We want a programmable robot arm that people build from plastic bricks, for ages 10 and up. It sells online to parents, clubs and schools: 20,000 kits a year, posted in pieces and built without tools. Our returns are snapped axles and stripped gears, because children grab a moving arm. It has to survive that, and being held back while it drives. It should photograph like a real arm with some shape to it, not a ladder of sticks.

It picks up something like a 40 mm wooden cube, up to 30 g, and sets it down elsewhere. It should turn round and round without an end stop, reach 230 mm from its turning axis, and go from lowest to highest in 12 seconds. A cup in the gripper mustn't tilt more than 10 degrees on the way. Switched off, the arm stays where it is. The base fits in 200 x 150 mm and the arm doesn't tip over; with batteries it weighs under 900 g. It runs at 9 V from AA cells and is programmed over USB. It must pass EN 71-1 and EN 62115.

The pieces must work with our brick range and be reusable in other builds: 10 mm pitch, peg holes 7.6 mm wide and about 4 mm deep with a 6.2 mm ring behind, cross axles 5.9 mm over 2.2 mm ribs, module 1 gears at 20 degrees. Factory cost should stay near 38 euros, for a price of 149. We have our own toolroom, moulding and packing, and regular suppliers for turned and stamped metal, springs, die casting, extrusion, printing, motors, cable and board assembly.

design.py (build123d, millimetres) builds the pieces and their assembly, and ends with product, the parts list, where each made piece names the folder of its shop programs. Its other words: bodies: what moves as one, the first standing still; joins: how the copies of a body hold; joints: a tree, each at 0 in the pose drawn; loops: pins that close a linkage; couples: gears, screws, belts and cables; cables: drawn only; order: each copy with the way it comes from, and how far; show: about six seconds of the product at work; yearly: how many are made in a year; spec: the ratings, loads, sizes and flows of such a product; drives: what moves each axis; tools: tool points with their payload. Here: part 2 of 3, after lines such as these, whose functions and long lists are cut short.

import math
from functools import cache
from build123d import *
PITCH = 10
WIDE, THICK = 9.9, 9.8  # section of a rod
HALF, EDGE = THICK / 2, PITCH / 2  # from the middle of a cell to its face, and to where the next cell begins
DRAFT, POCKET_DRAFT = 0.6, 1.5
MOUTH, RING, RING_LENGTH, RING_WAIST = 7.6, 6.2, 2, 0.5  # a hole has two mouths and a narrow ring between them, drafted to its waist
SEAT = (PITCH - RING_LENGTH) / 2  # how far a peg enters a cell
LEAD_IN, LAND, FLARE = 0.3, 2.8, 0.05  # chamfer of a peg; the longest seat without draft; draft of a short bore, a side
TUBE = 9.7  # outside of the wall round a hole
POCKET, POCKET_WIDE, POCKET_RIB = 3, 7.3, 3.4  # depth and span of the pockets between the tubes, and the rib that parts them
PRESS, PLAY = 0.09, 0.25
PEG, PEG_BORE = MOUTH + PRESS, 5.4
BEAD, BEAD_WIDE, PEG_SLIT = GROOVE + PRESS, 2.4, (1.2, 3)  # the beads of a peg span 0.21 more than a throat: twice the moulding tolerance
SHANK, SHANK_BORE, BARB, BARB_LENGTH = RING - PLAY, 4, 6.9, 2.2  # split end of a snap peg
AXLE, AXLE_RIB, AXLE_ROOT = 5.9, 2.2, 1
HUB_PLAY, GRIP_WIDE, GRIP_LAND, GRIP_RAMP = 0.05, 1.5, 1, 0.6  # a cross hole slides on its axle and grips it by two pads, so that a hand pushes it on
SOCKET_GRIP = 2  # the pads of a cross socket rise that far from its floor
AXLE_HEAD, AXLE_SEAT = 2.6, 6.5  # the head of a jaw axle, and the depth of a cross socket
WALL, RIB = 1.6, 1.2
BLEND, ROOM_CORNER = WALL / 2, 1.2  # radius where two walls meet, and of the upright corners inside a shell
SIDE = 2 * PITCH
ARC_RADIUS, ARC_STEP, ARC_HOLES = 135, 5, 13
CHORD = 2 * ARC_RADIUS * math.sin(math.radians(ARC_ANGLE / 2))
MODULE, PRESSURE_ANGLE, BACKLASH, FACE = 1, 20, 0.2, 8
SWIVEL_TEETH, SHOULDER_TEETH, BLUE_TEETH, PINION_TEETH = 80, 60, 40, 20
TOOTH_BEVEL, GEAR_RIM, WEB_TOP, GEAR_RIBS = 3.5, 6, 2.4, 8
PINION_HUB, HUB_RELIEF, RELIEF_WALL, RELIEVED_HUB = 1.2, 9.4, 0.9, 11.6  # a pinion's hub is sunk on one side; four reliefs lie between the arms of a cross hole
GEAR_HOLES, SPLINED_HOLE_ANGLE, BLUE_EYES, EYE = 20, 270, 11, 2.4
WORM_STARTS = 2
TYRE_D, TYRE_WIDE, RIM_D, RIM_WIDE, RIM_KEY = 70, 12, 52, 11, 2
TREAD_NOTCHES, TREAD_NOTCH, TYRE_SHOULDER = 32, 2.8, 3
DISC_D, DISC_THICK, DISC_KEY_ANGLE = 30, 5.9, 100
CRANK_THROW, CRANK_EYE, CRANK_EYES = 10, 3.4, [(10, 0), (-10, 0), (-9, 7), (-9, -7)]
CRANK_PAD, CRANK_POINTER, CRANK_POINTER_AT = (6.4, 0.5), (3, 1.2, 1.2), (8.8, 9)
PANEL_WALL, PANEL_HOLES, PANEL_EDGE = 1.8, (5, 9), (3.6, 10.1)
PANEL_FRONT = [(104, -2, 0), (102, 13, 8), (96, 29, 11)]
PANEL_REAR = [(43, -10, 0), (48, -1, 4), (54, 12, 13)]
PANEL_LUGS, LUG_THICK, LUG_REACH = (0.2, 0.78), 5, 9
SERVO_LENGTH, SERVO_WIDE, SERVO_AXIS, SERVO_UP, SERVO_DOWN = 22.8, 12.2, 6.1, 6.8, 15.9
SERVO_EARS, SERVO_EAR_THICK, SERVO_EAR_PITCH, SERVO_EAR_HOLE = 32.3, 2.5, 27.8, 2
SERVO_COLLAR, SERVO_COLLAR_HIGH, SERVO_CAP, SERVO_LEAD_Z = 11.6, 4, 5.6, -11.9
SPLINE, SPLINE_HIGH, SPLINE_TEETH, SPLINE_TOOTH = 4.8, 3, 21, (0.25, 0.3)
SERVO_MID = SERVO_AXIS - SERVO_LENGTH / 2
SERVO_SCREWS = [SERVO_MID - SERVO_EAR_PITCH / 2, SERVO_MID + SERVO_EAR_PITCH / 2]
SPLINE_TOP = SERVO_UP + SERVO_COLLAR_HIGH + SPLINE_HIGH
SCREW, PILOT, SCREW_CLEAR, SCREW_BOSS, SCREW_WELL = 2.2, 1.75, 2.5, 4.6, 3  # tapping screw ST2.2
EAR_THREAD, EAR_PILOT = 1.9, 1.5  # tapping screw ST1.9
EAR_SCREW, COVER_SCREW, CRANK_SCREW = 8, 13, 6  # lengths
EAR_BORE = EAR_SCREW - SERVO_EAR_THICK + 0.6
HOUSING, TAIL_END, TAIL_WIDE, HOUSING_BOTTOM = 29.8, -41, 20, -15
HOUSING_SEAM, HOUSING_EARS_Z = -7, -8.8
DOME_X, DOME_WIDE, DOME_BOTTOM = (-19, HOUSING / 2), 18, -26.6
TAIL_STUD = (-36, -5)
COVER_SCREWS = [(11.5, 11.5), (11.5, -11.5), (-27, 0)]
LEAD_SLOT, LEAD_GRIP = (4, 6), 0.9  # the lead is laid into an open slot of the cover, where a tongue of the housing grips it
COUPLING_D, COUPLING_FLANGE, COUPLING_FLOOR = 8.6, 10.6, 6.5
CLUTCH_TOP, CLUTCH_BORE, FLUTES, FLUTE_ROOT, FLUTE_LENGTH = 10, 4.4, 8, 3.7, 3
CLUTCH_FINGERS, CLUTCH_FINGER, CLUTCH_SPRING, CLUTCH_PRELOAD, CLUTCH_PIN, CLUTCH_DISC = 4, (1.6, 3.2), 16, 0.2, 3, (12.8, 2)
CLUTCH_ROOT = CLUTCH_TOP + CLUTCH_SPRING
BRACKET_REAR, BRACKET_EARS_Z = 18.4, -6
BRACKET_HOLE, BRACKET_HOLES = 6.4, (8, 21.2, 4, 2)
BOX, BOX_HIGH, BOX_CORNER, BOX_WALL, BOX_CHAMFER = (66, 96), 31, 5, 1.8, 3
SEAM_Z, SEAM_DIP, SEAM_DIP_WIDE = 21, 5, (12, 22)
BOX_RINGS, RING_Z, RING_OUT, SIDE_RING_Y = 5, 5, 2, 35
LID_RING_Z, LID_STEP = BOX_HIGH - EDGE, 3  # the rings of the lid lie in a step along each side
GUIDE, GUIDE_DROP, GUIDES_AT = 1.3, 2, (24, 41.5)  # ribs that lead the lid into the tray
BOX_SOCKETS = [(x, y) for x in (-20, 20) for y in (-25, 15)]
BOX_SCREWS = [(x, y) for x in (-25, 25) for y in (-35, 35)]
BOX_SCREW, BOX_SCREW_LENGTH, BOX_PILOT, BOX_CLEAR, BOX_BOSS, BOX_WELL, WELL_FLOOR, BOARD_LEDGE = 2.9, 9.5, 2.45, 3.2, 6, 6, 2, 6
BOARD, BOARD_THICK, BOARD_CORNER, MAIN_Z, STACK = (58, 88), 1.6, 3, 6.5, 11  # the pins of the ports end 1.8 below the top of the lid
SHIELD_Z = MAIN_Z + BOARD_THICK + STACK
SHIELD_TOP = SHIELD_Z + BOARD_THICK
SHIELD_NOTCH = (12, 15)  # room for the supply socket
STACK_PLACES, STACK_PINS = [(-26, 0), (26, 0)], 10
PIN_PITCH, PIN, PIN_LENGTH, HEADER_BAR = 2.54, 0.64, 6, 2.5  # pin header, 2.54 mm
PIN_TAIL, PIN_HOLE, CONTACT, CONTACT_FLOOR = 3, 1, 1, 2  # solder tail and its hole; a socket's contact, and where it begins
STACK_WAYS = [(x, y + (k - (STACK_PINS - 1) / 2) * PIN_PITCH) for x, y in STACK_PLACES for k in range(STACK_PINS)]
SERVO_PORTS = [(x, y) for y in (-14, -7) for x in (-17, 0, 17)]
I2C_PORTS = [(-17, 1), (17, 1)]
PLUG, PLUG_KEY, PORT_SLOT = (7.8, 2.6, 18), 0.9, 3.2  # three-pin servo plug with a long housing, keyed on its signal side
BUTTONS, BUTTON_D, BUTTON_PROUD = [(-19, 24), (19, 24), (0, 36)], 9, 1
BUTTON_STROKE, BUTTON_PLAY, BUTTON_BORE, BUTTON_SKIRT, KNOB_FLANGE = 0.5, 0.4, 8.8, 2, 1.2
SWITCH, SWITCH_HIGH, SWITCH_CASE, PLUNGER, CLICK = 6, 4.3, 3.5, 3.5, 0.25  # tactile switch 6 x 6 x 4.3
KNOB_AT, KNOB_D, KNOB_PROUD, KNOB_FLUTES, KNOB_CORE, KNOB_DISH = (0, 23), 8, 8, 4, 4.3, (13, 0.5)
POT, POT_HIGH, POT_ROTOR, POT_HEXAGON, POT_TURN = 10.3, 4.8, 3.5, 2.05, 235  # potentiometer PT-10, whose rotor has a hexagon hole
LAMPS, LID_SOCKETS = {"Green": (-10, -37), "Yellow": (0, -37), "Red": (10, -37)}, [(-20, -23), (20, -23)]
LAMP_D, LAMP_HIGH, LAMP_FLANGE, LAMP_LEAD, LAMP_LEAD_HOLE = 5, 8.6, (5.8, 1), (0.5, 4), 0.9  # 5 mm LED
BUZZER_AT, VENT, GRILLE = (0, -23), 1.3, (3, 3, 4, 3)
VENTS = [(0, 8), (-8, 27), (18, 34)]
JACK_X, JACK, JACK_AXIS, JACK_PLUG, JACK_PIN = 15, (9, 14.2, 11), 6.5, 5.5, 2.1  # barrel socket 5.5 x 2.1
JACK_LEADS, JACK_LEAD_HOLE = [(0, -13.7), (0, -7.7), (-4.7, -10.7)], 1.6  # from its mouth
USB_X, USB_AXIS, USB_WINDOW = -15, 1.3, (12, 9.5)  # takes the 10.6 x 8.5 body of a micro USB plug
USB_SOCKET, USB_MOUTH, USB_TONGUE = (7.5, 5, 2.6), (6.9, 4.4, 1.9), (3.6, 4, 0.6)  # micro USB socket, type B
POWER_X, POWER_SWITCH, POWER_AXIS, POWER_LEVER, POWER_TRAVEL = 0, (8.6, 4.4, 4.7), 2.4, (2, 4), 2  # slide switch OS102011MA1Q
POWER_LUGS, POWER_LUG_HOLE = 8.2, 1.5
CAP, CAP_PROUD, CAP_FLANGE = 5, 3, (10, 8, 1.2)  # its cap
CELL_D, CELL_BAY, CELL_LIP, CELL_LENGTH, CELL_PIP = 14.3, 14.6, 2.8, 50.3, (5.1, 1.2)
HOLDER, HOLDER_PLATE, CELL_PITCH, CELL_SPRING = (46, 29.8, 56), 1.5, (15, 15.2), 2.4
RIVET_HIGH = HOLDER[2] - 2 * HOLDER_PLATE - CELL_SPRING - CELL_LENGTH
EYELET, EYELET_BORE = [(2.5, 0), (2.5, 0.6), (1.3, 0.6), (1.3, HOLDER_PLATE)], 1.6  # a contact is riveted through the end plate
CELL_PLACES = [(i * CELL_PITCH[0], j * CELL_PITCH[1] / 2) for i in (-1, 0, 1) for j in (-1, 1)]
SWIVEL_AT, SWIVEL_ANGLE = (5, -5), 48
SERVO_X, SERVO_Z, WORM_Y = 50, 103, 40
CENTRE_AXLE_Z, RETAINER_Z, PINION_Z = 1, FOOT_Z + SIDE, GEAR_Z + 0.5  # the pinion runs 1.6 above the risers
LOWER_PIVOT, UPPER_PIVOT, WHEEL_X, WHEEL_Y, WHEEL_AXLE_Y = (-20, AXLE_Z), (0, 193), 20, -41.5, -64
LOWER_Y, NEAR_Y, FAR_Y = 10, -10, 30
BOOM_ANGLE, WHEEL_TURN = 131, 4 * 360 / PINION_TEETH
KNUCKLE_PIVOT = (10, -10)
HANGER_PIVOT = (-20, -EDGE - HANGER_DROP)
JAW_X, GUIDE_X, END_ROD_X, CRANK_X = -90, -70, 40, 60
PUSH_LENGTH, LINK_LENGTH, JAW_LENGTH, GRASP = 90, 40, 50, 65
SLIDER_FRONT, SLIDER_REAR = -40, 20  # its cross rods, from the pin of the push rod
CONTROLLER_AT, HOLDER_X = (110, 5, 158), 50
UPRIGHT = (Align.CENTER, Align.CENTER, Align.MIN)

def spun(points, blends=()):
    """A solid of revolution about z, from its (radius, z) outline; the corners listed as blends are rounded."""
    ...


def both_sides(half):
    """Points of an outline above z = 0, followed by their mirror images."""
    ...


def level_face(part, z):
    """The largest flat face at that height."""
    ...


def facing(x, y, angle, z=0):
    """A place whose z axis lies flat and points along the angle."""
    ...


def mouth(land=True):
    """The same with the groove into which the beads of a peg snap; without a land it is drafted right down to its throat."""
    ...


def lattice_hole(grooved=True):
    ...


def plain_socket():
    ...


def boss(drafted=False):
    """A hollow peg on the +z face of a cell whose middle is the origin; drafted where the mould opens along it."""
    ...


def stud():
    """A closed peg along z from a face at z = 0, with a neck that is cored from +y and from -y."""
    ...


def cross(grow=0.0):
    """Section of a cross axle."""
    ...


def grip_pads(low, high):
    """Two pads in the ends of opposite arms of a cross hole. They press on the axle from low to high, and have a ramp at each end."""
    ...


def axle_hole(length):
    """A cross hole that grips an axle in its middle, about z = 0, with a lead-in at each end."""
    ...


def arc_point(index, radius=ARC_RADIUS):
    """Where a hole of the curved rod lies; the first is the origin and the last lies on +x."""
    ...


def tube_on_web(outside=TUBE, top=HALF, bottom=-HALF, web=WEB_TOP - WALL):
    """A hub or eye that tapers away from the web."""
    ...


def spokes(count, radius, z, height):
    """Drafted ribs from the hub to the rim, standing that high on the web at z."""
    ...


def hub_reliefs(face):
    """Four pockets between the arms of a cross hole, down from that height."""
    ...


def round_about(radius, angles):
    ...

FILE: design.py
KEY_ROOT = (RIM_D / 2, RIM_KEY / 2)


def rim_outline():
    """Half of the face between wheel and tyre, from the middle outward."""
    return [(RIM_D / 2 + RIM_KEY, 0), (RIM_D / 2 + RIM_KEY, RIM_KEY / 2), KEY_ROOT, (RIM_D / 2 - 0.1, RIM_WIDE / 2)]


def make_wheel():
    half = rim_outline() + [(RIM_D / 2 - WALL + 0.1, RIM_WIDE / 2), (RIM_D / 2 - WALL, WALL / 2), (RELIEVED_HUB / 2, WALL / 2), (RELIEVED_HUB / 2 - 0.1, TYRE_WIDE / 2), (0, TYRE_WIDE / 2)]
    holes = round_about(GEAR_HOLES, range(0, 360, 90))
    with BuildPart() as wheel:
        add(spun(both_sides(half[1:]), both_sides([KEY_ROOT, (RIM_D / 2 - WALL, WALL / 2), (RELIEVED_HUB / 2, WALL / 2)])))
        for side in (-1, 1):
            add(spokes(GEAR_RIBS, RIM_D / 2 - 1, side * WALL / 2, side * POCKET))
        with Locations(*holes):
            add(tube_on_web(web=0))
            add(lattice_hole(), mode=Mode.SUBTRACT)
        add(hub_reliefs(TYRE_WIDE / 2), mode=Mode.SUBTRACT)
        add(axle_hole(TYRE_WIDE), mode=Mode.SUBTRACT)
        for side in (-1, 1):
            extrude(Pos(0, 0, side * LAND) * cross(HUB_PLAY), amount=side * TYRE_WIDE / 2, taper=-DRAFT, mode=Mode.SUBTRACT)
    return wheel.part


def make_tyre():
    outer, side = TYRE_D / 2, TYRE_WIDE / 2
    half = rim_outline()[1:] + [(RIM_D / 2 + 0.5, side), (outer - TYRE_SHOULDER - 1, side), (outer - 0.7, side - TYRE_SHOULDER + 0.6), (outer, side - TYRE_SHOULDER - 1.5)]
    with BuildPart() as tyre:
        add(spun(half + [(outer + 0.05, 0)] + [(r, -z) for r, z in reversed(half)], both_sides([KEY_ROOT])))
        for way in (-1, 1):
            with BuildSketch(Plane.XY.offset(way * TYRE_SHOULDER)):
                with PolarLocations(outer - 1, TREAD_NOTCHES, (way + 1) * 90 / TREAD_NOTCHES):
                    Rectangle(2 * TREAD_NOTCH - 1, TREAD_NOTCH)
            extrude(amount=way * side, mode=Mode.SUBTRACT)
    return tyre.part


def make_boom_disc():
    """Keyed on the shoulder axle; its pin stands in the second hole of the lower link."""
    pin_at = round_about(math.hypot(*arc_point(1)), [-DISC_KEY_ANGLE])
    pin, tip = (RING + PRESS) / 2, DISC_THICK + PITCH / 2 + RING_LENGTH
    shoulder = tip - LAND - 0.4
    with BuildPart() as disc:
        add(spun([(0, 0.5), (TUBE / 2 + 1, 0.5), (TUBE / 2 + 1.5, 0), (DISC_D / 2 - 0.6, 0), (DISC_D / 2 - 0.1, 0.5), (DISC_D / 2, DISC_THICK), (DISC_D / 2 - WALL + 0.2, DISC_THICK), (DISC_D / 2 - WALL, 2),
                  (TUBE / 2, 2), (TUBE / 2 - 0.1, DISC_THICK), (0, DISC_THICK)]))
        with Locations(*pin_at):
            add(spun([(0, 1), (pin + 0.5, 1), (pin + 0.3, shoulder), (pin, shoulder), (pin, tip - 2 * LEAD_IN), (pin - LEAD_IN, tip), (0, tip)]))
            add(spun([(0, 0), (CRANK_EYE / 2, 0), (CRANK_EYE / 2 - 0.2, tip - WALL), (0, tip - WALL)]), mode=Mode.SUBTRACT)
        with BuildSketch(Plane.XY.offset(shoulder)):  # the pin slides in the link's ring but for two ribs, which lie along the link
            with Locations(*pin_at):
                Circle(MOUTH / 2)
                Circle((RING - HUB_PLAY) / 2, mode=Mode.SUBTRACT)
                Rectangle(PITCH, BEAD_WIDE, rotation=-DISC_KEY_ANGLE, mode=Mode.SUBTRACT)
        extrude(amount=tip - shoulder, mode=Mode.SUBTRACT)
        with Locations((0, 0, (DISC_THICK + 0.5) / 2)):
            add(axle_hole(DISC_THICK - 0.5), mode=Mode.SUBTRACT)
    return disc.part


def spline_teeth(bottom, top, start=0):
    """The teeth of a bore that sits on a servo's spline."""
    high, wide = SPLINE_TOOTH
    with BuildPart() as teeth:
        with BuildSketch(Plane.XY.offset(bottom)):
            with PolarLocations(SPLINE / 2, SPLINE_TEETH, start):
                Rectangle(2 * high - 0.1, wide)
        extrude(amount=top - bottom)
    return teeth.part


def make_crank():
    roof, spline_top = HALF - WALL, BRACKET_EARS_Z + SPLINE_TOP - PITCH
    pins = [(0, -CRANK_THROW), (0, CRANK_THROW)]
    with BuildPart() as crank:
        add(spun([(0, roof), (DISC_D / 2 - WALL, roof), (DISC_D / 2 - WALL + 0.2, -HALF), (DISC_D / 2, -HALF), (DISC_D / 2 - 0.15, HALF - 0.8), (DISC_D / 2 - 0.9, HALF), (0, HALF)]))
        add(tube_on_web(TUBE + 1, roof + 0.5, web=roof))
        with Locations(*pins):
            add(tube_on_web(TUBE + 0.1, roof + 0.5, web=roof))
            add(lattice_hole(), mode=Mode.SUBTRACT)
        with BuildSketch(Plane.XY.offset(HALF)):  # a pad round one eye, and a pointer; the push rod passes over neither
            with Locations(CRANK_EYES[0]):
                Circle(CRANK_PAD[0] / 2)
                Rectangle(CRANK_THROW - HALF, CRANK_PAD[0], align=(Align.MAX, Align.CENTER))
        extrude(amount=CRANK_PAD[1])
        with Locations((*CRANK_POINTER_AT, HALF)):
            Box(*CRANK_POINTER, align=UPRIGHT)
        with Locations(*CRANK_EYES):
            Cylinder(CRANK_EYE / 2, SIDE, mode=Mode.SUBTRACT)
        with BuildSketch(Plane.XY.offset(HALF)):
            Circle(RING / 2)
            with PolarLocations(RING / 2, 8):
                Rectangle(RIB, RIB)
        extrude(amount=-SEAT, taper=DRAFT, mode=Mode.SUBTRACT)
        add(spun([(0, -HALF), (SPLINE / 2 + LEAD_IN, -HALF), ((SPLINE - PRESS) / 2, -HALF + LEAD_IN), ((SPLINE - PRESS) / 2, spline_top), (SCREW / 2 + 0.1, spline_top), (SCREW / 2, HALF), (0, HALF)]), mode=Mode.SUBTRACT)
        add(spline_teeth(-HALF + 2 * LEAD_IN, spline_top, 180))
    return crank.part


# Shell panel

def panel_facets():
    """The underside of the panel: a flange on the curved rod, then four flat facets."""
    front, rear = PANEL_FRONT, PANEL_REAR
    edge = [arc_point(k, ARC_RADIUS + WIDE / 2) for k in (PANEL_EDGE[0], sum(PANEL_EDGE) / 2, PANEL_EDGE[1])]
    with BuildSketch() as flange:
        with BuildLine():
            ThreePointArc(*edge)
            Polyline(edge[2], front[0][:2], rear[0][:2], edge[0])
        make_face()
    corners = [(front[0], rear[0], rear[1]), (front[0], rear[1], front[1]), (front[1], rear[1], rear[2]), (front[1], rear[2], front[2])]
    return [flange.face()] + [Face(Wire.make_polygon(points)) for points in corners]


def panel_lugs():
    """Places of the lugs on the lower edge; y points out of that edge."""
    start, end = Vector(PANEL_REAR[2]), Vector(PANEL_FRONT[2])
    angle = math.degrees(math.atan2((end - start).Y, (end - start).X))
    return [Location(end + (start - end) * share, (0, 0, angle)) for share in PANEL_LUGS]


def make_shell_panel():
    with BuildPart() as lug:
        with BuildSketch(Plane.XZ.offset(0.3)):
            Polygon((-WIDE / 2 - 0.2, 2), (-WIDE / 2, -LUG_REACH), (WIDE / 2, -LUG_REACH), (WIDE / 2 + 0.2, 2), align=None)
            with Locations((0, -LUG_REACH)):
                Circle(WIDE / 2)
                Circle(MOUTH / 2, mode=Mode.SUBTRACT)
        extrude(amount=LUG_THICK)
        with BuildSketch(Plane.YZ):
            Polygon((-0.3, 2), (-0.55, -2 * LUG_REACH), (-LUG_THICK + 0.1, -2 * LUG_REACH), (-LUG_THICK - 0.3, 2), align=None)
        extrude(amount=PITCH, both=True, mode=Mode.INTERSECT)
    with BuildPart() as outside:
        for facet in panel_facets():
            extrude(Pos(0, 0, PANEL_WALL / 2) * facet, amount=PITCH, dir=(0, 0, 1))
    with BuildPart() as panel:
        with Locations(*panel_lugs()):
            add(lug.part)
        add(outside.part, mode=Mode.SUBTRACT)
        for facet in panel_facets():
            extrude(facet, amount=PANEL_WALL, dir=(0, 0, 1))
        with BuildSketch(*[place * Pos(0, -0.3 - LUG_THICK / 2, -POCKET - 0.5) for place in panel_lugs()]):
            Rectangle(MOUTH - 0.6, LUG_THICK - 2.6)
        extrude(amount=PITCH, taper=-DRAFT, mode=Mode.SUBTRACT)
        with Locations(*[Location((*arc_point(k), HALF), (180, 0, 0)) for k in PANEL_HOLES]):
            add(boss(drafted=True))
    return panel.part


# Servo housings

def housing_outline(inset=0.0):
    with BuildSketch() as outline:
        Rectangle(HOUSING - 2 * inset, HOUSING - 2 * inset)
        with Locations((TAIL_END / 2, 0)):
            Rectangle(-TAIL_END - 2 * inset, TAIL_WIDE - 2 * inset)
    return outline.sketch


def shell_room(outline, floor):
    """The drafted inside of a housing or cover, from the seam to its floor, with rounded corners."""
    with BuildSketch(Plane.XY.offset(HOUSING_SEAM)) as rim:
        add(outline)
        fillet(rim.vertices(), ROOM_CORNER)
    with BuildPart() as room:
        extrude(rim.sketch, amount=floor - HOUSING_SEAM, taper=DRAFT)
        fillet(level_face(room, floor).edges(), BLEND)
    return room.part


def screw_boss(root, end, outside=SCREW_BOSS):
    """A drafted boss from the height root to end."""
    return spun([(0, root), (outside / 2 + abs(end - root) / 80, root), (outside / 2, end), (0, end)])


def pilot(bore, start, depth):
    """A drafted hole for a tapping screw, upward from the height start."""
    return spun([(0, start), (bore / 2 + depth / 150, start), (bore / 2 - depth / 150, start + depth), (0, start + depth)])


LEAD_EXIT = (DOME_X[1], 0, HOUSING_EARS_Z + SERVO_LEAD_Z)


def lead_slot(end, play=0.0):
    """Through the +x wall of the cover, from the seam down to that height."""
    narrow, wide = (w / 2 - play for w in LEAD_SLOT)
    with BuildPart() as slot:
        with BuildSketch(Plane.YZ.offset(LEAD_EXIT[0])):
            Polygon((-wide, HOUSING_SEAM), (-narrow, end), (narrow, end), (wide, HOUSING_SEAM), align=None)
        extrude(amount=-2 * WALL)
    return slot.part


def side_studs(half_width):
    return [facing(x, side * half_width, side * 90) for x in (-PITCH, PITCH) for side in (-1, 1)]


def make_servo_housing():
    roof, ears = HALF - WALL, HOUSING_EARS_Z + SERVO_EAR_THICK
    with BuildPart() as housing:
        extrude(housing_outline(), amount=HALF, taper=DRAFT)
        extrude(housing_outline(), amount=HOUSING_SEAM, taper=DRAFT)
        with Locations(*side_studs(HOUSING / 2)):
            add(stud())
        add(shell_room(housing_outline(WALL - 0.1), roof), mode=Mode.SUBTRACT)
        with Locations(*[(x, 0) for x in SERVO_SCREWS]):
            add(screw_boss(roof, ears, SCREW_BOSS - 0.3))
            add(pilot(EAR_PILOT, ears, EAR_BORE), mode=Mode.SUBTRACT)
        with Locations(*COVER_SCREWS):
            add(screw_boss(roof, HOUSING_SEAM))
            add(pilot(PILOT, HOUSING_SEAM, COVER_SCREW + SCREW_WELL + HOUSING_BOTTOM - HOUSING_SEAM + 0.7), mode=Mode.SUBTRACT)
        with BuildPart():
            face, tip = LEAD_EXIT[0] - 0.1, LEAD_EXIT[2] + LEAD_GRIP / 2
            add(lead_slot(tip, 0.15))
            with BuildSketch(Plane.XZ):
                Polygon((face, HOUSING_SEAM), (face - 0.15, tip), (face - RIB - 0.05, tip), (face - RIB - 0.2, HOUSING_SEAM), align=None)
            extrude(amount=PITCH, both=True, mode=Mode.INTERSECT)
        Cylinder(COUPLING_D / 2 + PLAY, PITCH, mode=Mode.SUBTRACT)
    return housing.part


def dome_outline(inset=0.0):
    with BuildSketch() as outline:
        with Locations((sum(DOME_X) / 2, 0)):
            Rectangle(DOME_X[1] - DOME_X[0] - 2 * inset, DOME_WIDE - 2 * inset)
    return outline.sketch


def make_servo_cover():
    floor, head = HOUSING_BOTTOM + WALL, HOUSING_BOTTOM + SCREW_WELL
    with BuildPart() as cover:
        extrude(Pos(0, 0, HOUSING_SEAM) * housing_outline(0.07), amount=HOUSING_BOTTOM - HOUSING_SEAM, taper=DRAFT)
        extrude(Pos(0, 0, HOUSING_SEAM) * dome_outline(0.07), amount=DOME_BOTTOM - HOUSING_SEAM, taper=DRAFT)
        fillet(level_face(cover, HOUSING_BOTTOM).edges().filter_by_position(Axis.Y, -DOME_WIDE / 2, DOME_WIDE / 2).filter_by_position(Axis.X, DOME_X[0], 0), BLEND)
        with Locations((*TAIL_STUD, HOUSING_BOTTOM)):
            add(spun([(0, 0), (PEG / 2, 0), (PEG / 2 - FLARE, -HALF + LEAD_IN), (PEG / 2 - LEAD_IN, -HALF), (0, -HALF)]))
        add(shell_room(housing_outline(WALL), floor), mode=Mode.SUBTRACT)
        add(shell_room(dome_outline(WALL), DOME_BOTTOM + WALL), mode=Mode.SUBTRACT)
        with Locations(*COVER_SCREWS):
            add(screw_boss(floor, head + WALL, SCREW_BOSS + 1.8))
            add(screw_boss(floor, HOUSING_SEAM))
            add(spun([(0, HOUSING_BOTTOM), (SCREW_BOSS / 2 + FLARE, HOUSING_BOTTOM), (SCREW_BOSS / 2, head), (SCREW_CLEAR / 2 - FLARE, head), (SCREW_CLEAR / 2, HOUSING_SEAM), (0, HOUSING_SEAM)]), mode=Mode.SUBTRACT)
        with BuildSketch(Plane.XY.offset(floor)):
            with Locations(TAIL_STUD):
                Circle(SHANK_BORE / 2)
        extrude(amount=-HALF, taper=DRAFT, mode=Mode.SUBTRACT)
        add(lead_slot(LEAD_EXIT[2] - LEAD_GRIP / 2), mode=Mode.SUBTRACT)
    return cover.part


def spline_hub(top):
    """Sits on a servo's spline; its flange is caught under the roof of the housing."""
    spline_top = HOUSING_EARS_Z + SPLINE_TOP
    bottom = spline_top - SPLINE_HIGH + 0.2
    with BuildPart() as hub:
        add(spun([(0, spline_top), ((SPLINE - PRESS) / 2, spline_top), ((SPLINE - PRESS) / 2, bottom + LEAD_IN), (SPLINE / 2 + LEAD_IN, bottom), (COUPLING_FLANGE / 2, bottom), (COUPLING_FLANGE / 2, bottom + 0.9),
                  (COUPLING_D / 2, bottom + 0.9), (COUPLING_D / 2 - (top - bottom) / 90, top), (0, top)]))
        add(spline_teeth(bottom + 2 * LEAD_IN, spline_top))
    return hub.part


def cross_socket(floor):
    """Grips the end of an axle, and has a lead-in."""
    top = floor + AXLE_SEAT
    with BuildPart() as socket:
        extrude(Pos(0, 0, floor) * cross(HUB_PLAY), amount=AXLE_SEAT)
        add(grip_pads(floor - GRIP_RAMP, floor + SOCKET_GRIP), mode=Mode.SUBTRACT)
        add(spun([(0, top), (AXLE / 2 + LEAD_IN, top), (AXLE / 2 - 0.2, top - 0.5), (0, top - 0.5)]))
    return socket.part


def make_coupling():
    """Joins the swivel servo's spline to its cross axle."""
    with BuildPart() as coupling:
        add(spline_hub(COUPLING_FLOOR + AXLE_SEAT))
        add(cross_socket(COUPLING_FLOOR), mode=Mode.SUBTRACT)
    return coupling.part


def make_clutch_hub():
    """The driving half of the shoulder's slip clutch, with flutes of 90 degrees."""
    with BuildPart() as hub:
        add(spline_hub(CLUTCH_TOP))
        with BuildSketch(Plane.XY.offset(CLUTCH_TOP)):
            with PolarLocations(FLUTE_ROOT, FLUTES):
                Polygon((0, 0), (1, -1), (1, 1), align=None)
        extrude(amount=-FLUTE_LENGTH, mode=Mode.SUBTRACT)
        add(spun([(0, COUPLING_FLOOR), (CLUTCH_BORE / 2 - FLARE, COUPLING_FLOOR), (CLUTCH_BORE / 2, CLUTCH_TOP), (0, CLUTCH_TOP)]), mode=Mode.SUBTRACT)
    return hub.part


def make_clutch_collet():
    """The driven half, on the worm axle. Its fingers are drawn as moulded, into the flutes that they press on; its pin stops the axle above the hub's floor."""
    (thick, wide), inner, disc = CLUTCH_FINGER, COUPLING_D / 2, CLUTCH_DISC[0] / 2
    tip, floor, stop = CLUTCH_TOP - FLUTE_LENGTH + PLAY, CLUTCH_ROOT + CLUTCH_DISC[1], COUPLING_FLOOR + PLAY
    crest = FLUTE_ROOT - CLUTCH_PRELOAD - CLUTCH_SPRING * math.tan(math.radians(DRAFT)) * math.sqrt(2)
    with BuildPart() as collet:
        with BuildSketch(Plane.XY.offset(CLUTCH_ROOT)):
            with PolarLocations(0, CLUTCH_FINGERS):
                Polygon((crest, 0), (inner, crest - inner), (inner, -wide / 2), (inner + thick, -wide / 2), (inner + thick, wide / 2), (inner, wide / 2), (inner, inner - crest), align=None)
        extrude(amount=tip - CLUTCH_ROOT, taper=DRAFT)
        add(spun([(0, tip), (inner, tip), (crest, tip + inner - crest), (0, tip + inner - crest)]), mode=Mode.SUBTRACT)
        add(screw_boss(CLUTCH_ROOT, stop, CLUTCH_PIN))
        add(spun([(0, CLUTCH_ROOT), (disc, CLUTCH_ROOT), (disc - FLARE, floor), (inner, floor), (inner - 0.1, floor + AXLE_SEAT), (0, floor + AXLE_SEAT)]))
        add(cross_socket(floor), mode=Mode.SUBTRACT)
    return collet.part


def make_servo_bracket():
    """Holds the gripper servo, whose long end points to +x."""
    front, ears = -HOUSING / 2, BRACKET_EARS_Z + SERVO_EAR_THICK
    with BuildSketch() as outline:
        with Locations((front, 0)):
            Rectangle(BRACKET_REAR - front, HOUSING, align=(Align.MIN, Align.CENTER))
        with Locations((-SERVO_SCREWS[0], 0)):
            Rectangle(SCREW_BOSS + 0.4, SCREW_BOSS + 0.4)
    with BuildSketch() as window:
        with Locations((-SERVO_MID, 0)):
            Rectangle(SERVO_LENGTH + 2 * PLAY, SERVO_WIDE + 2 * PLAY)
    with BuildSketch() as pockets:
        with Locations(((front + BRACKET_REAR) / 2, 0)), GridLocations(*BRACKET_HOLES):
            Circle(BRACKET_HOLE / 2 - FLARE)
    with BuildPart() as bracket:
        for side in (-1, 1):
            extrude(outline.sketch, amount=side * HALF, taper=DRAFT)
        with Locations(*side_studs(HOUSING / 2), *[facing(front, y, 180) for y in (-PITCH, PITCH)]):
            add(stud())
        for side in (-1, 1):
            extrude(window.sketch, amount=side * HALF, taper=-DRAFT, mode=Mode.SUBTRACT)
            extrude(Pos(0, 0, side * WALL / 2) * pockets.sketch, amount=side * HALF, taper=-DRAFT, mode=Mode.SUBTRACT)
        with Locations((-SERVO_MID, 0, ears)):
            Box(SERVO_EARS + 2, SERVO_WIDE + 1, HALF, align=(Align.CENTER, Align.CENTER, Align.MAX), mode=Mode.SUBTRACT)
        with Locations((front + WALL + 0.5, 0, HALF)):
            Box(WALL, SERVO_WIDE, 2 * POCKET, mode=Mode.SUBTRACT)
        with Locations((front + WALL + 3.5, 0, HALF)), GridLocations(0, (SERVO_WIDE + SCREW_BOSS) / 2, 1, 2):
            Box(WALL, (SERVO_WIDE - SCREW_BOSS) / 2, 2 * POCKET, mode=Mode.SUBTRACT)
        with Locations(*[(-x, 0) for x in SERVO_SCREWS]):
            add(pilot(EAR_PILOT, ears, EAR_BORE), mode=Mode.SUBTRACT)
    return bracket.part


# Controller

def box_body(bottom, top, inset=0.0):
    """The controller's outside between two heights: widest at the seam, drafted 1 degree away from it."""
    with BuildSketch(Plane.XY.offset(SEAM_Z)) as outline:
        RectangleRounded(BOX[0] - 2 * inset, BOX[1] - 2 * inset, BOX_CORNER - inset)
    with BuildPart() as body:
        for end in (bottom, top):
            if end != SEAM_Z:
                extrude(outline.sketch, amount=end - SEAM_Z, taper=1)
    return body.part


def tray_body(inset):
    with BuildPart() as body:
        add(box_body(inset, SEAM_Z, inset))
        chamfer(body.edges().group_by(Axis.Z)[0], BOX_CHAMFER - inset / 2)
    return body.part


def seam_dip(widths, deep, grow=0.0):
    """A notch in the top of the tray's near end, by its width at the bottom and at the seam."""
    narrow, wide = (w / 2 + grow for w in widths)
    with BuildPart() as dip:
        with BuildSketch(Plane.XZ.offset(BOX[1] / 2 - BOX_WALL - 0.3)):
            Polygon((-wide, SEAM_Z), (-narrow, SEAM_Z - deep - grow), (narrow, SEAM_Z - deep - grow), (wide, SEAM_Z), align=None)
        extrude(amount=BOX_WALL + 0.3)
    return dip.part


def tongue(widths, deep):
    """What the lid has to reach into such a notch."""
    end = -BOX[1] / 2
    with BuildPart() as tab:
        add(seam_dip(widths, deep))
        with BuildSketch(Plane.YZ):
            Polygon((end, SEAM_Z), (end + deep / 50, SEAM_Z - deep), (end + BOX_WALL - deep / 50, SEAM_Z - deep), (end + BOX_WALL, SEAM_Z), align=None)
        extrude(amount=BOX[0], both=True, mode=Mode.INTERSECT)
    return tab.part


def long_side(side, y=0):
    """A place on that side of the controller, whose -y points out of it."""
    return Location((side * BOX[0] / 2, y, 0), (0, 0, side * 90))


def ring_places(rows, z):
    """The socket rings of rows, each by its place on a wall and its count; z points out of a ring."""
    return [wall * facing((k - count // 2) * PITCH, HALF - RING_OUT, -90, z) for wall, count in rows for k in range(count)]


def socket_ring():
    return spun([(0, -0.6), (TUBE / 2 + 0.1, -0.4), (TUBE / 2 + 0.1, HALF), (0, HALF)])


def socket_tube():
    """The closed tube round a socket in the floor or the roof, placed like its mouth."""
    return spun([(0, EDGE - 1), (TUBE / 2 + 0.5, EDGE - 1), (TUBE / 2 + 0.4, EDGE - SEAT - RIB), (0, EDGE - SEAT - RIB)])


def closed_socket():
    return spun(mouth() + [(0, EDGE - SEAT)])


TRAY_ROWS = [(Pos(0, -BOX[1] / 2), BOX_RINGS), *[(long_side(side, y), 1) for side in (-1, 1) for y in (-SIDE_RING_Y, SIDE_RING_Y)]]
LID_ROWS = [(long_side(side), BOX_RINGS) for side in (-1, 1)]
MAIN_TOP, JACK_MOUTH = MAIN_Z + BOARD_THICK, BOARD[1] / 2 + 1
BOX_WINDOWS = [(USB_X, MAIN_TOP + USB_AXIS, *USB_WINDOW), (JACK_X, MAIN_TOP + JACK_AXIS + 2, JACK[0] + 1, JACK[2] + 3)]
POWER_FRONT, POWER_Z, POWER_END = BOARD[1] / 2 - 0.5, MAIN_TOP + POWER_AXIS, Location((POWER_X, 0, 0), (0, 0, 180))
CAP_SLOT = (CAP + POWER_TRAVEL + 2 * PLAY, CAP + POWER_TRAVEL + 4 * PLAY)  # open to the seam, so that the board drops straight in; a tongue of the lid closes it
CAP_SLOT_DEEP = SEAM_Z - POWER_Z + CAP / 2 + PLAY
BOX_HEAD_Z = SHIELD_TOP + WELL_FLOOR
POST_CORE = BOX_HEAD_Z - BOX_SCREW_LENGTH - 1 - RIB


def make_controller_tray():
    floor_sockets, post = [Location((x, y, EDGE), (180, 0, 0)) for x, y in BOX_SOCKETS], BOX_BOSS / 2 + 0.2
    with BuildPart() as room:
        add(tray_body(BOX_WALL))
        floor_edges, _, wall_edges = room.edges().group_by(Axis.Z)[:3]
        fillet(floor_edges + wall_edges, BOX_WALL / 2)
    with BuildPart() as tray:
        add(tray_body(0))
        add(room.part, mode=Mode.SUBTRACT)
        with Locations(*ring_places(TRAY_ROWS, RING_Z)):
            add(socket_ring())
        with BuildSketch(Plane.XY.offset(BOX_WALL)):  # fills the room under the rings
            for wall, count in TRAY_ROWS:
                with Locations(wall * Pos(0, HALF - RING_OUT + 0.8)):
                    Rectangle(count * PITCH + 0.2, 2.2, align=(Align.CENTER, Align.MAX))
        extrude(amount=RING_Z + 1 - BOX_WALL, taper=1)
        with Locations(*ring_places(TRAY_ROWS, RING_Z)):
            add(plain_socket(), mode=Mode.SUBTRACT)
        with Locations(*floor_sockets):
            add(socket_tube())
            add(closed_socket(), mode=Mode.SUBTRACT)
        fillet(level_face(tray, BOX_WALL).inner_wires().edges(), BOX_WALL / 2)
        with BuildSketch(Plane.XY.offset(BOX_WALL)):  # the main board lies on a ledge at each post
            for x, y in BOX_SCREWS:
                with Locations(Location((x, y, 0), (0, 0, 0 if x > 0 else 180)) * Pos(BOX_BOSS / 2 + 1.5, 0)):
                    Rectangle(BOARD_LEDGE + BOX_BOSS / 2 + 1.5, RIB, align=(Align.MAX, Align.CENTER))
        extrude(amount=MAIN_Z - BOX_WALL, taper=DRAFT)
        with Locations(*BOX_SCREWS):  # posts, cored from below, carry the expansion board and take the screws
            add(spun([(0, 1), (post + RIB, 1), (post + RIB, BOX_WALL), (post, BOX_WALL), (BOX_BOSS / 2, SHIELD_Z), (0, SHIELD_Z)], [(post, BOX_WALL)]))
            add(pilot(BOX_CLEAR, 0, POST_CORE), mode=Mode.SUBTRACT)
            add(pilot(BOX_PILOT, -SHIELD_Z, SHIELD_Z - POST_CORE - RIB), rotation=(180, 0, 0), mode=Mode.SUBTRACT)
        add(seam_dip(SEAM_DIP_WIDE, SEAM_DIP, 0.15), mode=Mode.SUBTRACT)
        with Locations(POWER_END):
            add(seam_dip(CAP_SLOT, CAP_SLOT_DEEP), mode=Mode.SUBTRACT)
        for x, z, wide, high in BOX_WINDOWS:
            with Locations((x, BOX[1] / 2, z)):
                Box(wide, 3 * BOX_WALL, high, mode=Mode.SUBTRACT)
    return tray.part


def lid_guide():
    """A rib inside the wall at y = 0 whose lower end, with a lead-in, enters the tray."""
    face, back, roof, tip = BOX_WALL + 0.15, BOX_WALL + 0.15 + GUIDE, BOX_HIGH - BOX_WALL, SEAM_Z - GUIDE_DROP
    with BuildPart() as guide:
        with BuildSketch(Plane.YZ):
            Polygon((BOX_WALL / 2, roof), (BOX_WALL / 2, SEAM_Z), (face, SEAM_Z), (face + 0.05, tip + 0.5), (face + 0.45, tip), (back, tip), (back + 0.2, roof), align=None)
        extrude(amount=RIB, both=True)
        with BuildSketch(Plane.XZ):
            Polygon((-RIB / 2 - 0.1, roof), (-RIB / 2, tip), (RIB / 2, tip), (RIB / 2 + 0.1, roof), align=None)
        extrude(amount=PITCH, both=True, mode=Mode.INTERSECT)
    return guide.part

def make_controller_lid():
    roof, well, row = BOX_HIGH - BOX_WALL, BOX_HIGH - SEAT, BOX_RINGS * PITCH + 1
    guides = [*[long_side(side, y) for side in (-1, 1) for y in (-GUIDES_AT[1], GUIDES_AT[1])],
              *[Rot(0, 0, turn) * Pos(x, -BOX[1] / 2) for turn in (0, 180) for x in (-GUIDES_AT[0], GUIDES_AT[0])]]
    with BuildPart() as lid:
        add(box_body(SEAM_Z, BOX_HIGH))
        fillet(lid.edges().group_by(Axis.Z)[-1], WALL)
        add(box_body(SEAM_Z, roof, BOX_WALL), mode=Mode.SUBTRACT)
        add(tongue(SEAM_DIP_WIDE, SEAM_DIP))
        with Locations(POWER_END):
            add(tongue((CAP_SLOT[0] - PLAY, CAP_SLOT[1] - PLAY), CAP_SLOT_DEEP - CAP - 2 * PLAY))
        with BuildSketch(Plane.XY.offset(roof)):  # the wall behind and under each step
            with Locations(*[wall * Pos(0, 1) for wall, _ in LID_ROWS]):
                Rectangle(row + 2 * BOX_WALL, LID_STEP + BOX_WALL - 1, align=(Align.CENTER, Align.MIN))
        extrude(amount=LID_RING_Z - 1 - roof, taper=1)
        with BuildSketch(Plane.XY.offset(BOX_HIGH)):
            with Locations(*[wall for wall, _ in LID_ROWS]):
                Rectangle(row, 2 * LID_STEP)
        extrude(amount=-LID_STEP, taper=1, mode=Mode.SUBTRACT)
        with Locations(*ring_places(LID_ROWS, LID_RING_Z)):
            add(socket_ring())
            add(plain_socket(), mode=Mode.SUBTRACT)
        with Locations(*[(x, y, BOX_HIGH - EDGE) for x, y in LID_SOCKETS]):
            add(socket_tube())
            add(closed_socket(), mode=Mode.SUBTRACT)
        with BuildSketch(Plane.XY.offset(roof)):  # each lamp stands in the floor of a well
            with Locations(LAMPS["Yellow"]):
                SlotCenterToCenter(math.dist(LAMPS["Green"], LAMPS["Red"]), MOUTH + 2 * RIB)
        extrude(amount=well - RIB - roof, taper=1)
        with Locations(*LAMPS.values()):
            add(spun([(0, well - RIB), (LAMP_D / 2 + PLAY + LEAD_IN, well - RIB), (LAMP_D / 2 + PLAY, well - RIB + LEAD_IN), (LAMP_D / 2 + PLAY, well), (MOUTH / 2 - FLARE, well), (MOUTH / 2, BOX_HIGH), (0, BOX_HIGH)]), mode=Mode.SUBTRACT)
        with Locations(*BOX_SCREWS):
            add(screw_boss(roof, SHIELD_TOP, BOX_WELL + 2 * RIB))
            add(spun([(0, SHIELD_TOP), (BOX_CLEAR / 2, SHIELD_TOP), (BOX_CLEAR / 2, BOX_HEAD_Z), (BOX_WELL / 2, BOX_HEAD_Z), (BOX_WELL / 2 + 0.1, BOX_HIGH), (0, BOX_HIGH)]), mode=Mode.SUBTRACT)
        fillet(level_face(lid, roof).edges(), BLEND)
        with Locations(*guides):
            add(lid_guide())
        for places, bore in ((BUTTONS, BUTTON_D / 2 + PLAY), ([KNOB_AT], KNOB_D / 2 + PLAY)):
            with Locations(*places):
                add(spun([(0, roof), (bore + LEAD_IN, roof), (bore, roof + 2 * LEAD_IN), (bore, BOX_HIGH), (0, BOX_HIGH)]), mode=Mode.SUBTRACT)
        with Locations((*KNOB_AT, BOX_HIGH)):
            Hole(KNOB_DISH[0] / 2, KNOB_DISH[1])
        with BuildSketch(Plane.XY.offset(roof)):
            with Locations(*SERVO_PORTS):
                Rectangle(3 * PIN_PITCH + 0.8, PORT_SLOT)
                with Locations((1.5 * PIN_PITCH + 0.4, PORT_SLOT / 2)):  # takes the plug's key
                    Rectangle(PLUG_KEY + 0.6, 2 * PLUG_KEY, align=(Align.MAX, Align.CENTER))
            with Locations(*I2C_PORTS):
                Rectangle(4 * PIN_PITCH + 0.8, PORT_SLOT)
            with Locations(BUZZER_AT), GridLocations(*GRILLE):
                Circle(VENT / 2)
            with Locations(*VENTS):
                Circle(VENT / 2)
        extrude(amount=BOX_WALL, mode=Mode.SUBTRACT)
    return lid.part


BUTTON_BOTTOM = SHIELD_TOP + SWITCH_CASE + BUTTON_STROKE - BUTTON_SKIRT


def make_button():
    """Stands on its switch, centred by a skirt round the switch's case. The flange keeps it under the lid, and lands on the corners of that case if it is struck."""
    switch, land, flange, top = SHIELD_TOP + SWITCH_HIGH, BUTTON_BOTTOM + BUTTON_SKIRT, BOX_HIGH - BOX_WALL - BUTTON_PLAY, BOX_HIGH + BUTTON_PROUD
    outer, bore = BUTTON_D / 2, BUTTON_BORE / 2
    return spun([(0, switch), (1.2, switch), (1.3, top - WALL), (outer - RIB - 0.15, top - WALL), (outer - RIB - 0.05, land), (bore, land), (bore, BUTTON_BOTTOM + LEAD_IN), (bore + LEAD_IN, BUTTON_BOTTOM),
                 (outer + 1.1, BUTTON_BOTTOM), (outer + 1, flange), (outer, flange), (outer - 0.05, top - 0.4), (outer - 0.5, top), (0, top)])


KNOB_BOTTOM = BOX_HIGH - BOX_WALL - BUTTON_PLAY - KNOB_FLANGE


def make_knob():
    rotor, top = SHIELD_TOP + POT_HIGH, BOX_HIGH + KNOB_PROUD
    with BuildPart() as knob:
        with BuildSketch(Plane.XY.offset(KNOB_BOTTOM)):
            Circle(KNOB_D / 2)
            with PolarLocations(KNOB_D / 2, KNOB_FLUTES, 45):
                Circle((KNOB_D - KNOB_CORE) / 2, mode=Mode.SUBTRACT)
        extrude(amount=top - KNOB_BOTTOM, taper=DRAFT)
        with Locations((0, 0, KNOB_BOTTOM)):  # a flange keeps it under the lid, and a neck stands on the rotor
            Cylinder(KNOB_D / 2 + 1, KNOB_FLANGE, align=UPRIGHT)
        add(screw_boss(KNOB_BOTTOM, rotor, POT_ROTOR - 0.2))
        with BuildSketch(Plane.XY.offset(rotor)):
            RegularPolygon((POT_HEXAGON + PRESS) / 2, 6, major_radius=False)
        extrude(amount=-POCKET)
        chamfer(knob.edges().group_by(Axis.Z)[0], LEAD_IN)
    return knob.part


def make_switch_cap():
    """Pressed on the lever of the supply switch, with its flange behind the wall; z = 0 is the front of the switch."""
    wall, top = BOX[1] / 2 - BOX_WALL - POWER_FRONT, BOX[1] / 2 + CAP_PROUD - POWER_FRONT
    with BuildPart() as cap:
        with Locations((0, 0, wall - 2 * PLAY)):
            Box(*CAP_FLANGE, align=(Align.CENTER, Align.CENTER, Align.MAX))
        with BuildSketch(Plane.XY.offset(wall - 2 * PLAY)):
            Rectangle(CAP, CAP)
        extrude(amount=top - wall + 2 * PLAY, taper=DRAFT)
        chamfer(cap.edges().group_by(Axis.Z)[-1], 2 * LEAD_IN)
        Box(POWER_LEVER[0] - PRESS, POWER_LEVER[0] - PRESS, POWER_LEVER[1], align=UPRIGHT, mode=Mode.SUBTRACT)
        chamfer(cap.faces().sort_by(Axis.Z)[0].inner_wires()[0].edges(), LEAD_IN)
    return cap.part


def make_main_board():
    """Located by a notch round each post of the tray, and held on the ledges by the stacking strips."""
    with BuildPart() as main:
        with BuildSketch():
            RectangleRounded(*BOARD, BOARD_CORNER)
            with Locations(*[(x + math.copysign(BOX_BOSS / 2, x), y) for x, y in BOX_SCREWS]):
                SlotCenterToCenter(BOX_BOSS, BOX_BOSS + 3 * PLAY, mode=Mode.SUBTRACT)
            with Locations((JACK_X, JACK_MOUTH)), Locations(*JACK_LEADS):
                Circle(JACK_LEAD_HOLE / 2, mode=Mode.SUBTRACT)
            with Locations((POWER_X, POWER_FRONT - POWER_SWITCH[1] / 2)), GridLocations(POWER_LUGS, 0, 2, 1):
                Circle(POWER_LUG_HOLE / 2, mode=Mode.SUBTRACT)
            with Locations(*STACK_WAYS):
                Circle(PIN_HOLE / 2, mode=Mode.SUBTRACT)
        extrude(amount=BOARD_THICK)
    return main.part


def make_expansion_board():
    with BuildPart() as expansion:
        with BuildSketch():
            RectangleRounded(*BOARD, BOARD_CORNER)
            with Locations(*BOX_SCREWS):
                Circle(BOX_CLEAR / 2, mode=Mode.SUBTRACT)
            with Locations((JACK_X, BOARD[1] / 2)):
                RectangleRounded(SHIELD_NOTCH[0], 2 * SHIELD_NOTCH[1], 1, mode=Mode.SUBTRACT)
            with Locations(*LAMPS.values()), GridLocations(PIN_PITCH, 0, 2, 1):
                Circle(LAMP_LEAD_HOLE / 2, mode=Mode.SUBTRACT)
            with Locations(*STACK_WAYS):
                Circle(PIN_HOLE / 2, mode=Mode.SUBTRACT)
        extrude(amount=BOARD_THICK)
    return expansion.part


# Bought parts


def make_servo_case():
    with BuildPart() as case:
        with Locations((SERVO_MID, 0, -SERVO_DOWN)):
            Box(SERVO_LENGTH, SERVO_WIDE, SERVO_UP + SERVO_DOWN, align=UPRIGHT)
        fillet(case.edges().filter_by(Axis.Z), 0.6)
        with BuildSketch():
            with Locations((SERVO_MID, 0)):
                RectangleRounded(SERVO_EARS, SERVO_WIDE, 1)
            with Locations(*[(x, 0) for x in SERVO_SCREWS]):
                Circle(SERVO_EAR_HOLE / 2, mode=Mode.SUBTRACT)
        extrude(amount=SERVO_EAR_THICK)
        with BuildSketch(Plane.XY.offset(SERVO_UP)):
            Circle(SERVO_COLLAR / 2)
            with Locations((-SERVO_COLLAR / 2 - 0.8, 0)):
                Circle(SERVO_CAP / 2)
        extrude(amount=SERVO_COLLAR_HIGH)
        with Locations((0, 0, SERVO_UP + SERVO_COLLAR_HIGH)):
            Hole(SPLINE / 2 + 0.1, 2)
    return case.part


def make_servo_output():
    with BuildPart() as output:
        with Locations((0, 0, SPLINE_TOP - SPLINE_HIGH - 2)):
            Cylinder(SPLINE / 2, SPLINE_HIGH + 2, align=UPRIGHT)
        with Locations((0, 0, SPLINE_TOP - SPLINE_HIGH + 0.4)), PolarLocations(SPLINE / 2, SPLINE_TEETH):
            Box(2 * SPLINE_TOOTH[0], SPLINE_TOOTH[1], SPLINE_HIGH, align=UPRIGHT, mode=Mode.SUBTRACT)
        with Locations((0, 0, SPLINE_TOP)):
            Hole(1, SPLINE_HIGH + 1)
    return output.part


def pan_screw(d, length, head, high, point):
    with BuildPart() as screw:
        add(spun([(0, -length), (0.1 * d if point > 1 else 0.38 * d, -length), (d / 2, point - length), (d / 2, 0), (head / 2, 0), (head / 2, 0.55 * high), (head / 3, high), (0, high)]))
        with Locations((0, 0, high)), PolarLocations(0, 2, 0, 180):
            Box(head / 2, d / 4, high, mode=Mode.SUBTRACT)
    return screw.part


def make_ear_screw():
    return pan_screw(EAR_THREAD, EAR_SCREW, 3.6, 1.6, 1.4)


def make_cover_screw():
    return pan_screw(SCREW, COVER_SCREW, 4.2, 1.8, 1.8)


def make_box_screw():
    return pan_screw(BOX_SCREW, BOX_SCREW_LENGTH, 5.5, 2.4, 2.3)


def make_crank_screw():
    return pan_screw(2, CRANK_SCREW, 4, 1.6, 0.25)


def make_lamp():
    with BuildPart() as lamp:
        Cylinder(LAMP_FLANGE[0] / 2, LAMP_FLANGE[1], align=UPRIGHT)
        Cylinder(LAMP_D / 2, LAMP_HIGH - LAMP_D / 2, align=UPRIGHT)
        with Locations((0, 0, LAMP_HIGH - LAMP_D / 2)):
            Sphere(LAMP_D / 2, arc_size1=0, align=UPRIGHT)
        with GridLocations(PIN_PITCH, 0, 2, 1):
            Box(LAMP_LEAD[0], *LAMP_LEAD, align=(Align.CENTER, Align.CENTER, Align.MAX))
    return lamp.part


def pin_header(count):
    with BuildPart() as header:
        Box(count * PIN_PITCH, PIN_PITCH, HEADER_BAR, align=UPRIGHT)
        with GridLocations(PIN_PITCH, 0, count, 1):
            Box(PIN, PIN, HEADER_BAR + PIN_LENGTH, align=UPRIGHT)
    return header.part


def make_servo_port():
    return pin_header(3)


def make_i2c_port():
    return pin_header(4)


def make_stack_pin():
    with BuildPart() as post:
        with Locations((0, 0, -PIN_TAIL)):
            Box(PIN, PIN, PIN_TAIL + HEADER_BAR + PIN_LENGTH, align=UPRIGHT)
    return post.part


def make_stack_header():
    with BuildPart() as bar:
        Box(STACK_PINS * PIN_PITCH, PIN_PITCH, HEADER_BAR, align=UPRIGHT)
        with GridLocations(PIN_PITCH, 0, STACK_PINS, 1):
            Box(PIN, PIN, HEADER_BAR, align=UPRIGHT, mode=Mode.SUBTRACT)
    return bar.part


def make_stack_contact():
    with BuildPart() as contact:
        with Locations((0, 0, -PIN_TAIL)):
            Box(PIN, PIN, PIN_TAIL + CONTACT_FLOOR, align=UPRIGHT)
        with Locations((0, 0, CONTACT_FLOOR)):
            Box(CONTACT, CONTACT, PIN_LENGTH, align=UPRIGHT)
        with Locations((0, 0, CONTACT_FLOOR + 0.2)):
            Box(PIN - 0.04, PIN - 0.04, PIN_LENGTH, align=UPRIGHT, mode=Mode.SUBTRACT)
    return contact.part


def make_stack_socket():
    with BuildPart() as strip:
        Box(STACK_PINS * PIN_PITCH, PIN_PITCH, STACK - HEADER_BAR, align=UPRIGHT)
        with GridLocations(PIN_PITCH, 0, STACK_PINS, 1):
            Box(PIN, PIN, CONTACT_FLOOR, align=UPRIGHT, mode=Mode.SUBTRACT)
        with Locations((0, 0, CONTACT_FLOOR)), GridLocations(PIN_PITCH, 0, STACK_PINS, 1):
            Box(CONTACT, CONTACT, STACK, align=UPRIGHT, mode=Mode.SUBTRACT)
    return strip.part


def make_servo_plug():
    with BuildPart() as plug:
        Box(*PLUG, align=UPRIGHT)
        with GridLocations(PIN_PITCH, 0, 3, 1):
            Box(PIN - 0.04, PIN - 0.04, PIN_LENGTH + 0.5, align=UPRIGHT, mode=Mode.SUBTRACT)
        with Locations((PLUG[0] / 2, PLUG[1] / 2)):
            Box(PLUG_KEY, PLUG_KEY, PLUG[2], align=(Align.MAX, Align.MIN, Align.MIN))
    return plug.part


def make_tact_switch():
    with BuildPart() as switch:
        Box(SWITCH, SWITCH, SWITCH_CASE, align=UPRIGHT)
        with Locations((0, 0, SWITCH_CASE)):
            Hole(PLUNGER / 2 + 0.1, 1 + CLICK)
    return switch.part


def make_switch_plunger():
    with BuildPart() as plunger:
        with BuildSketch(Plane.XY.offset(SWITCH_CASE - 1)):
            Circle(PLUNGER / 2)
        extrude(amount=SWITCH_HIGH - SWITCH_CASE + 1)
    return plunger.part


def make_potentiometer():
    with BuildPart() as pot:
        Cylinder(POT / 2, POT_HIGH, align=UPRIGHT)
        with Locations((0, 0, POT_HIGH)):
            Hole(POT_ROTOR / 2 + 0.05, POT_HIGH - 1)
    return pot.part


def make_potentiometer_rotor():
    with BuildPart() as rotor:
        with BuildSketch(Plane.XY.offset(1)):
            Circle(POT_ROTOR / 2)
            RegularPolygon(POT_HEXAGON / 2, 6, major_radius=False, mode=Mode.SUBTRACT)
        extrude(amount=POT_HIGH - 1)
    return rotor.part


def make_supply_switch():
    """Its front lies at y = 0 and looks to +y."""
    with BuildPart() as switch:
        Box(*POWER_SWITCH, align=(Align.CENTER, Align.MAX, Align.MIN))
        with Locations((0, 0, POWER_AXIS)):
            Box(POWER_LEVER[0] + POWER_TRAVEL, POWER_SWITCH[1], POWER_LEVER[0] + 0.1, mode=Mode.SUBTRACT)
    return switch.part


def make_switch_lever():
    with BuildPart() as lever:
        with BuildSketch(Plane.XY.offset(POWER_LEVER[1])):
            Rectangle(POWER_LEVER[0], POWER_LEVER[0])
        extrude(amount=-POWER_LEVER[1] - POWER_SWITCH[1] / 2)
    return lever.part


def make_supply_socket():
    """Its mouth lies at y = 0 and looks to +y."""
    with BuildPart() as socket:
        Box(*JACK, align=(Align.CENTER, Align.MAX, Align.MIN))
        with Locations(facing(0, 0, -90, JACK_AXIS)):
            add(spun([(JACK_PIN / 2, 1), (0, 1), (0, 0), (3.15, 0), (3.15, 10), (JACK_PIN / 2, 10)]), mode=Mode.SUBTRACT)
    return socket.part


def make_usb_socket():
    """Its mouth lies at y = 0 and looks to +y."""
    wide, deep, high = USB_MOUTH
    with BuildPart() as socket:
        Box(*USB_SOCKET, align=(Align.CENTER, Align.MAX, Align.MIN))
        with Locations((0, 0, USB_AXIS)):
            Box(wide, 2 * deep, high, mode=Mode.SUBTRACT)
        with Locations((0, -USB_SOCKET[1], USB_AXIS)):
            Box(*USB_TONGUE, align=(Align.CENTER, Align.MIN, Align.CENTER))
    return socket.part


def make_supply_plug():
    return spun([(JACK_PIN / 2 - 0.02, -9.5), (JACK_PLUG / 2, -9.5), (JACK_PLUG / 2, 0), (4.2, 0), (4.2, 16), (2.5, 24), (0, 24), (0, 0), (JACK_PIN / 2 - 0.02, 0)])


def make_cell():
    body = CELL_LENGTH - CELL_PIP[1]
    return spun([(0, 0), (CELL_D / 2 - 0.4, 0), (CELL_D / 2, 0.5), (CELL_D / 2, body - 0.5), (CELL_D / 2 - 0.4, body), (CELL_PIP[0] / 2, body), (CELL_PIP[0] / 2, CELL_LENGTH), (0, CELL_LENGTH)])


def make_cell_holder():
    """Three cells a side, back to back, between two end plates."""
    length, wide, high = HOLDER
    with BuildPart() as holder:
        with BuildSketch(Plane.XY.offset(HOLDER_PLATE)):
            Rectangle(length, CELL_PITCH[1] + 2 * CELL_LIP)
            with Locations(*CELL_PLACES):
                Circle(CELL_BAY / 2, mode=Mode.SUBTRACT)
        extrude(amount=high - 2 * HOLDER_PLATE)
        for z in (0, high - HOLDER_PLATE):
            with BuildSketch(Plane.XY.offset(z)):
                RectangleRounded(length, wide, 2)
            extrude(amount=HOLDER_PLATE)
        with Locations(*[Location((x, y, z), (turn, 0, 0)) for x, y in CELL_PLACES for z, turn in ((0, 0), (high, 180))]):
            add(spun([(0, 0), *EYELET, (0, HOLDER_PLATE)]), mode=Mode.SUBTRACT)
    return holder.part


def make_contact_spring():
    top = HOLDER_PLATE + CELL_SPRING
    return spun([(EYELET_BORE / 2, 0), *EYELET, (4, HOLDER_PLATE), (2.5, top), (EYELET_BORE / 2, top)])


def make_contact_rivet():
    top = HOLDER_PLATE + RIVET_HIGH
    return spun([(EYELET_BORE / 2, 0), *EYELET, (2.5, HOLDER_PLATE), (2.2, top), (EYELET_BORE / 2, top)])



X, Y, Z = Vector(1, 0, 0), Vector(0, 1, 0), Vector(0, 0, 1)


def at(frame, origin, x=X, z=Z):
    return frame * Plane(origin, x, z).location


def spot(frame, *point):
    return tuple((frame * Pos(*point)).position)


def way(frame, direction):
    return tuple((frame * Pos(direction)).position - frame.position)


def bearing(a, b):
    return math.degrees(math.atan2(b[1] - a[1], b[0] - a[0]))


def step(start, length, angle):
    return start[0] + length * math.cos(math.radians(angle)), start[1] + length * math.sin(math.radians(angle))


def corner(beside, also_beside, opposite):
    """The angle of a triangle, from its sides."""
    return math.degrees(math.acos((beside ** 2 + also_beside ** 2 - opposite ** 2) / (2 * beside * also_beside)))


def meshed(teeth, angle, other, toward):
    """The angle of a gear of other teeth that lies in the direction toward, and meshes with one that stands at the angle."""
    return (toward + 180 + 180 / other + (toward - angle) * teeth / other) % (360 / other)


WORLD = Location()
TOWER = Location((*SWIVEL_AT, 0), (0, 0, SWIVEL_ANGLE))


def upright(point, y, angle=0, flipped=False):
    """A place on the tower whose z points to the near side (or the far one), with x raised by the angle."""
    return at(TOWER, (point[0], y, point[1]), (math.cos(math.radians(angle)), 0, math.sin(math.radians(angle))), Y if flipped else -Y)


UPPER_END = step(UPPER_PIVOT, CHORD, BOOM_ANGLE)
REACH, COUPLER = math.dist(LOWER_PIVOT, UPPER_END), math.dist(KNUCKLE_PIVOT, HANGER_PIVOT)
LOWER_ANGLE = bearing(LOWER_PIVOT, UPPER_END) + corner(REACH, CHORD, COUPLER)
LOWER_END = step(LOWER_PIVOT, CHORD, LOWER_ANGLE)
FOREARM_SLOPE = bearing(LOWER_END, UPPER_END) - bearing(HANGER_PIVOT, KNUCKLE_PIVOT)
FOREARM = TOWER * Location((UPPER_END[0], 0, UPPER_END[1]), (0, -FOREARM_SLOPE, 0)) * Pos(-KNUCKLE_PIVOT[0], 0, -KNUCKLE_PIVOT[1])
LOWER, NEAR, FAR = upright(LOWER_PIVOT, LOWER_Y, LOWER_ANGLE), upright(UPPER_PIVOT, NEAR_Y, BOOM_ANGLE), upright(UPPER_PIVOT, FAR_Y, BOOM_ANGLE)
BACK_TO_BACK = Location((CHORD, 0, 0), (0, 180, 0))
PANEL_SHIFT = sum(PANEL_HOLES) - (ARC_HOLES - 1)
END_FOR_END = Location((*arc_point(PANEL_SHIFT), 0), (0, 0, PANEL_SHIFT * ARC_STEP)) * BACK_TO_BACK  # the far panel is turned round into the same two holes

SHOULDER_KEY = LOWER_ANGLE + bearing((0, 0), arc_point(1)) - DISC_KEY_ANGLE
WHEEL_KEY = WHEEL_TURN + meshed(SHOULDER_TEETH, SHOULDER_KEY, PINION_TEETH, 0)
WORM_KEY = 180 - WHEEL_KEY * BLUE_TEETH % 360 / WORM_STARTS
SWIVEL_KEY = meshed(SWIVEL_TEETH, 0, PINION_TEETH, SWIVEL_ANGLE) - SWIVEL_ANGLE
SWIVEL_SERVO, SHOULDER_SERVO = at(TOWER, (SERVO_X, 0, SERVO_Z), z=-Z), at(TOWER, (SERVO_X, WORM_Y, SERVO_Z))
SWIVEL_SHAFT, WORM_SHAFT = SWIVEL_SERVO * Rot(0, 0, -SWIVEL_KEY), SHOULDER_SERVO * Rot(0, 0, WORM_KEY)
CENTRE_AXLE, SWIVEL_PINION = Pos(*SWIVEL_AT, CENTRE_AXLE_Z), SWIVEL_SHAFT * Location((0, 0, SERVO_Z - PINION_Z), (180, 0, 0))
DRIVE_AXLE = SWIVEL_PINION * Pos(0, 0, -FACE / 2)
BRACKET = at(FOREARM, (CRANK_X, 0, 0))
GRIP_SERVO = at(BRACKET, (0, 0, BRACKET_EARS_Z), -X)

SLIDER_X = CRANK_X - math.sqrt(PUSH_LENGTH ** 2 - CRANK_THROW ** 2)
SLIDER = at(FOREARM, (SLIDER_X, 0, PITCH))
PUSH_ROD = SLIDER * Location((0, 0, PITCH), (0, 0, bearing((SLIDER_X, 0), (CRANK_X, CRANK_THROW))))
LINK_ROOT, JAW_PIVOT, LEVER = (SLIDER_X + SLIDER_FRONT + PITCH, PITCH), (JAW_X, SIDE), math.hypot(PITCH, PITCH)
LEVER_ANGLE = bearing(JAW_PIVOT, LINK_ROOT) + corner(math.dist(JAW_PIVOT, LINK_ROOT), LEVER, LINK_LENGTH)
LINK_ANGLE = bearing(LINK_ROOT, step(JAW_PIVOT, LEVER, LEVER_ANGLE))
SIDES = {"near": -1, "far": 1}
JAWS = [FOREARM * Location((JAW_X, side * SIDE, 0), (0, 0, side * (LEVER_ANGLE + 45))) for side in SIDES.values()]  # x along the jaw
LINKS = [FOREARM * Location((LINK_ROOT[0], side * PITCH, SIDE), (0, 0, side * LINK_ANGLE)) for side in SIDES.values()]
CONTROLLER = at(TOWER, CONTROLLER_AT)
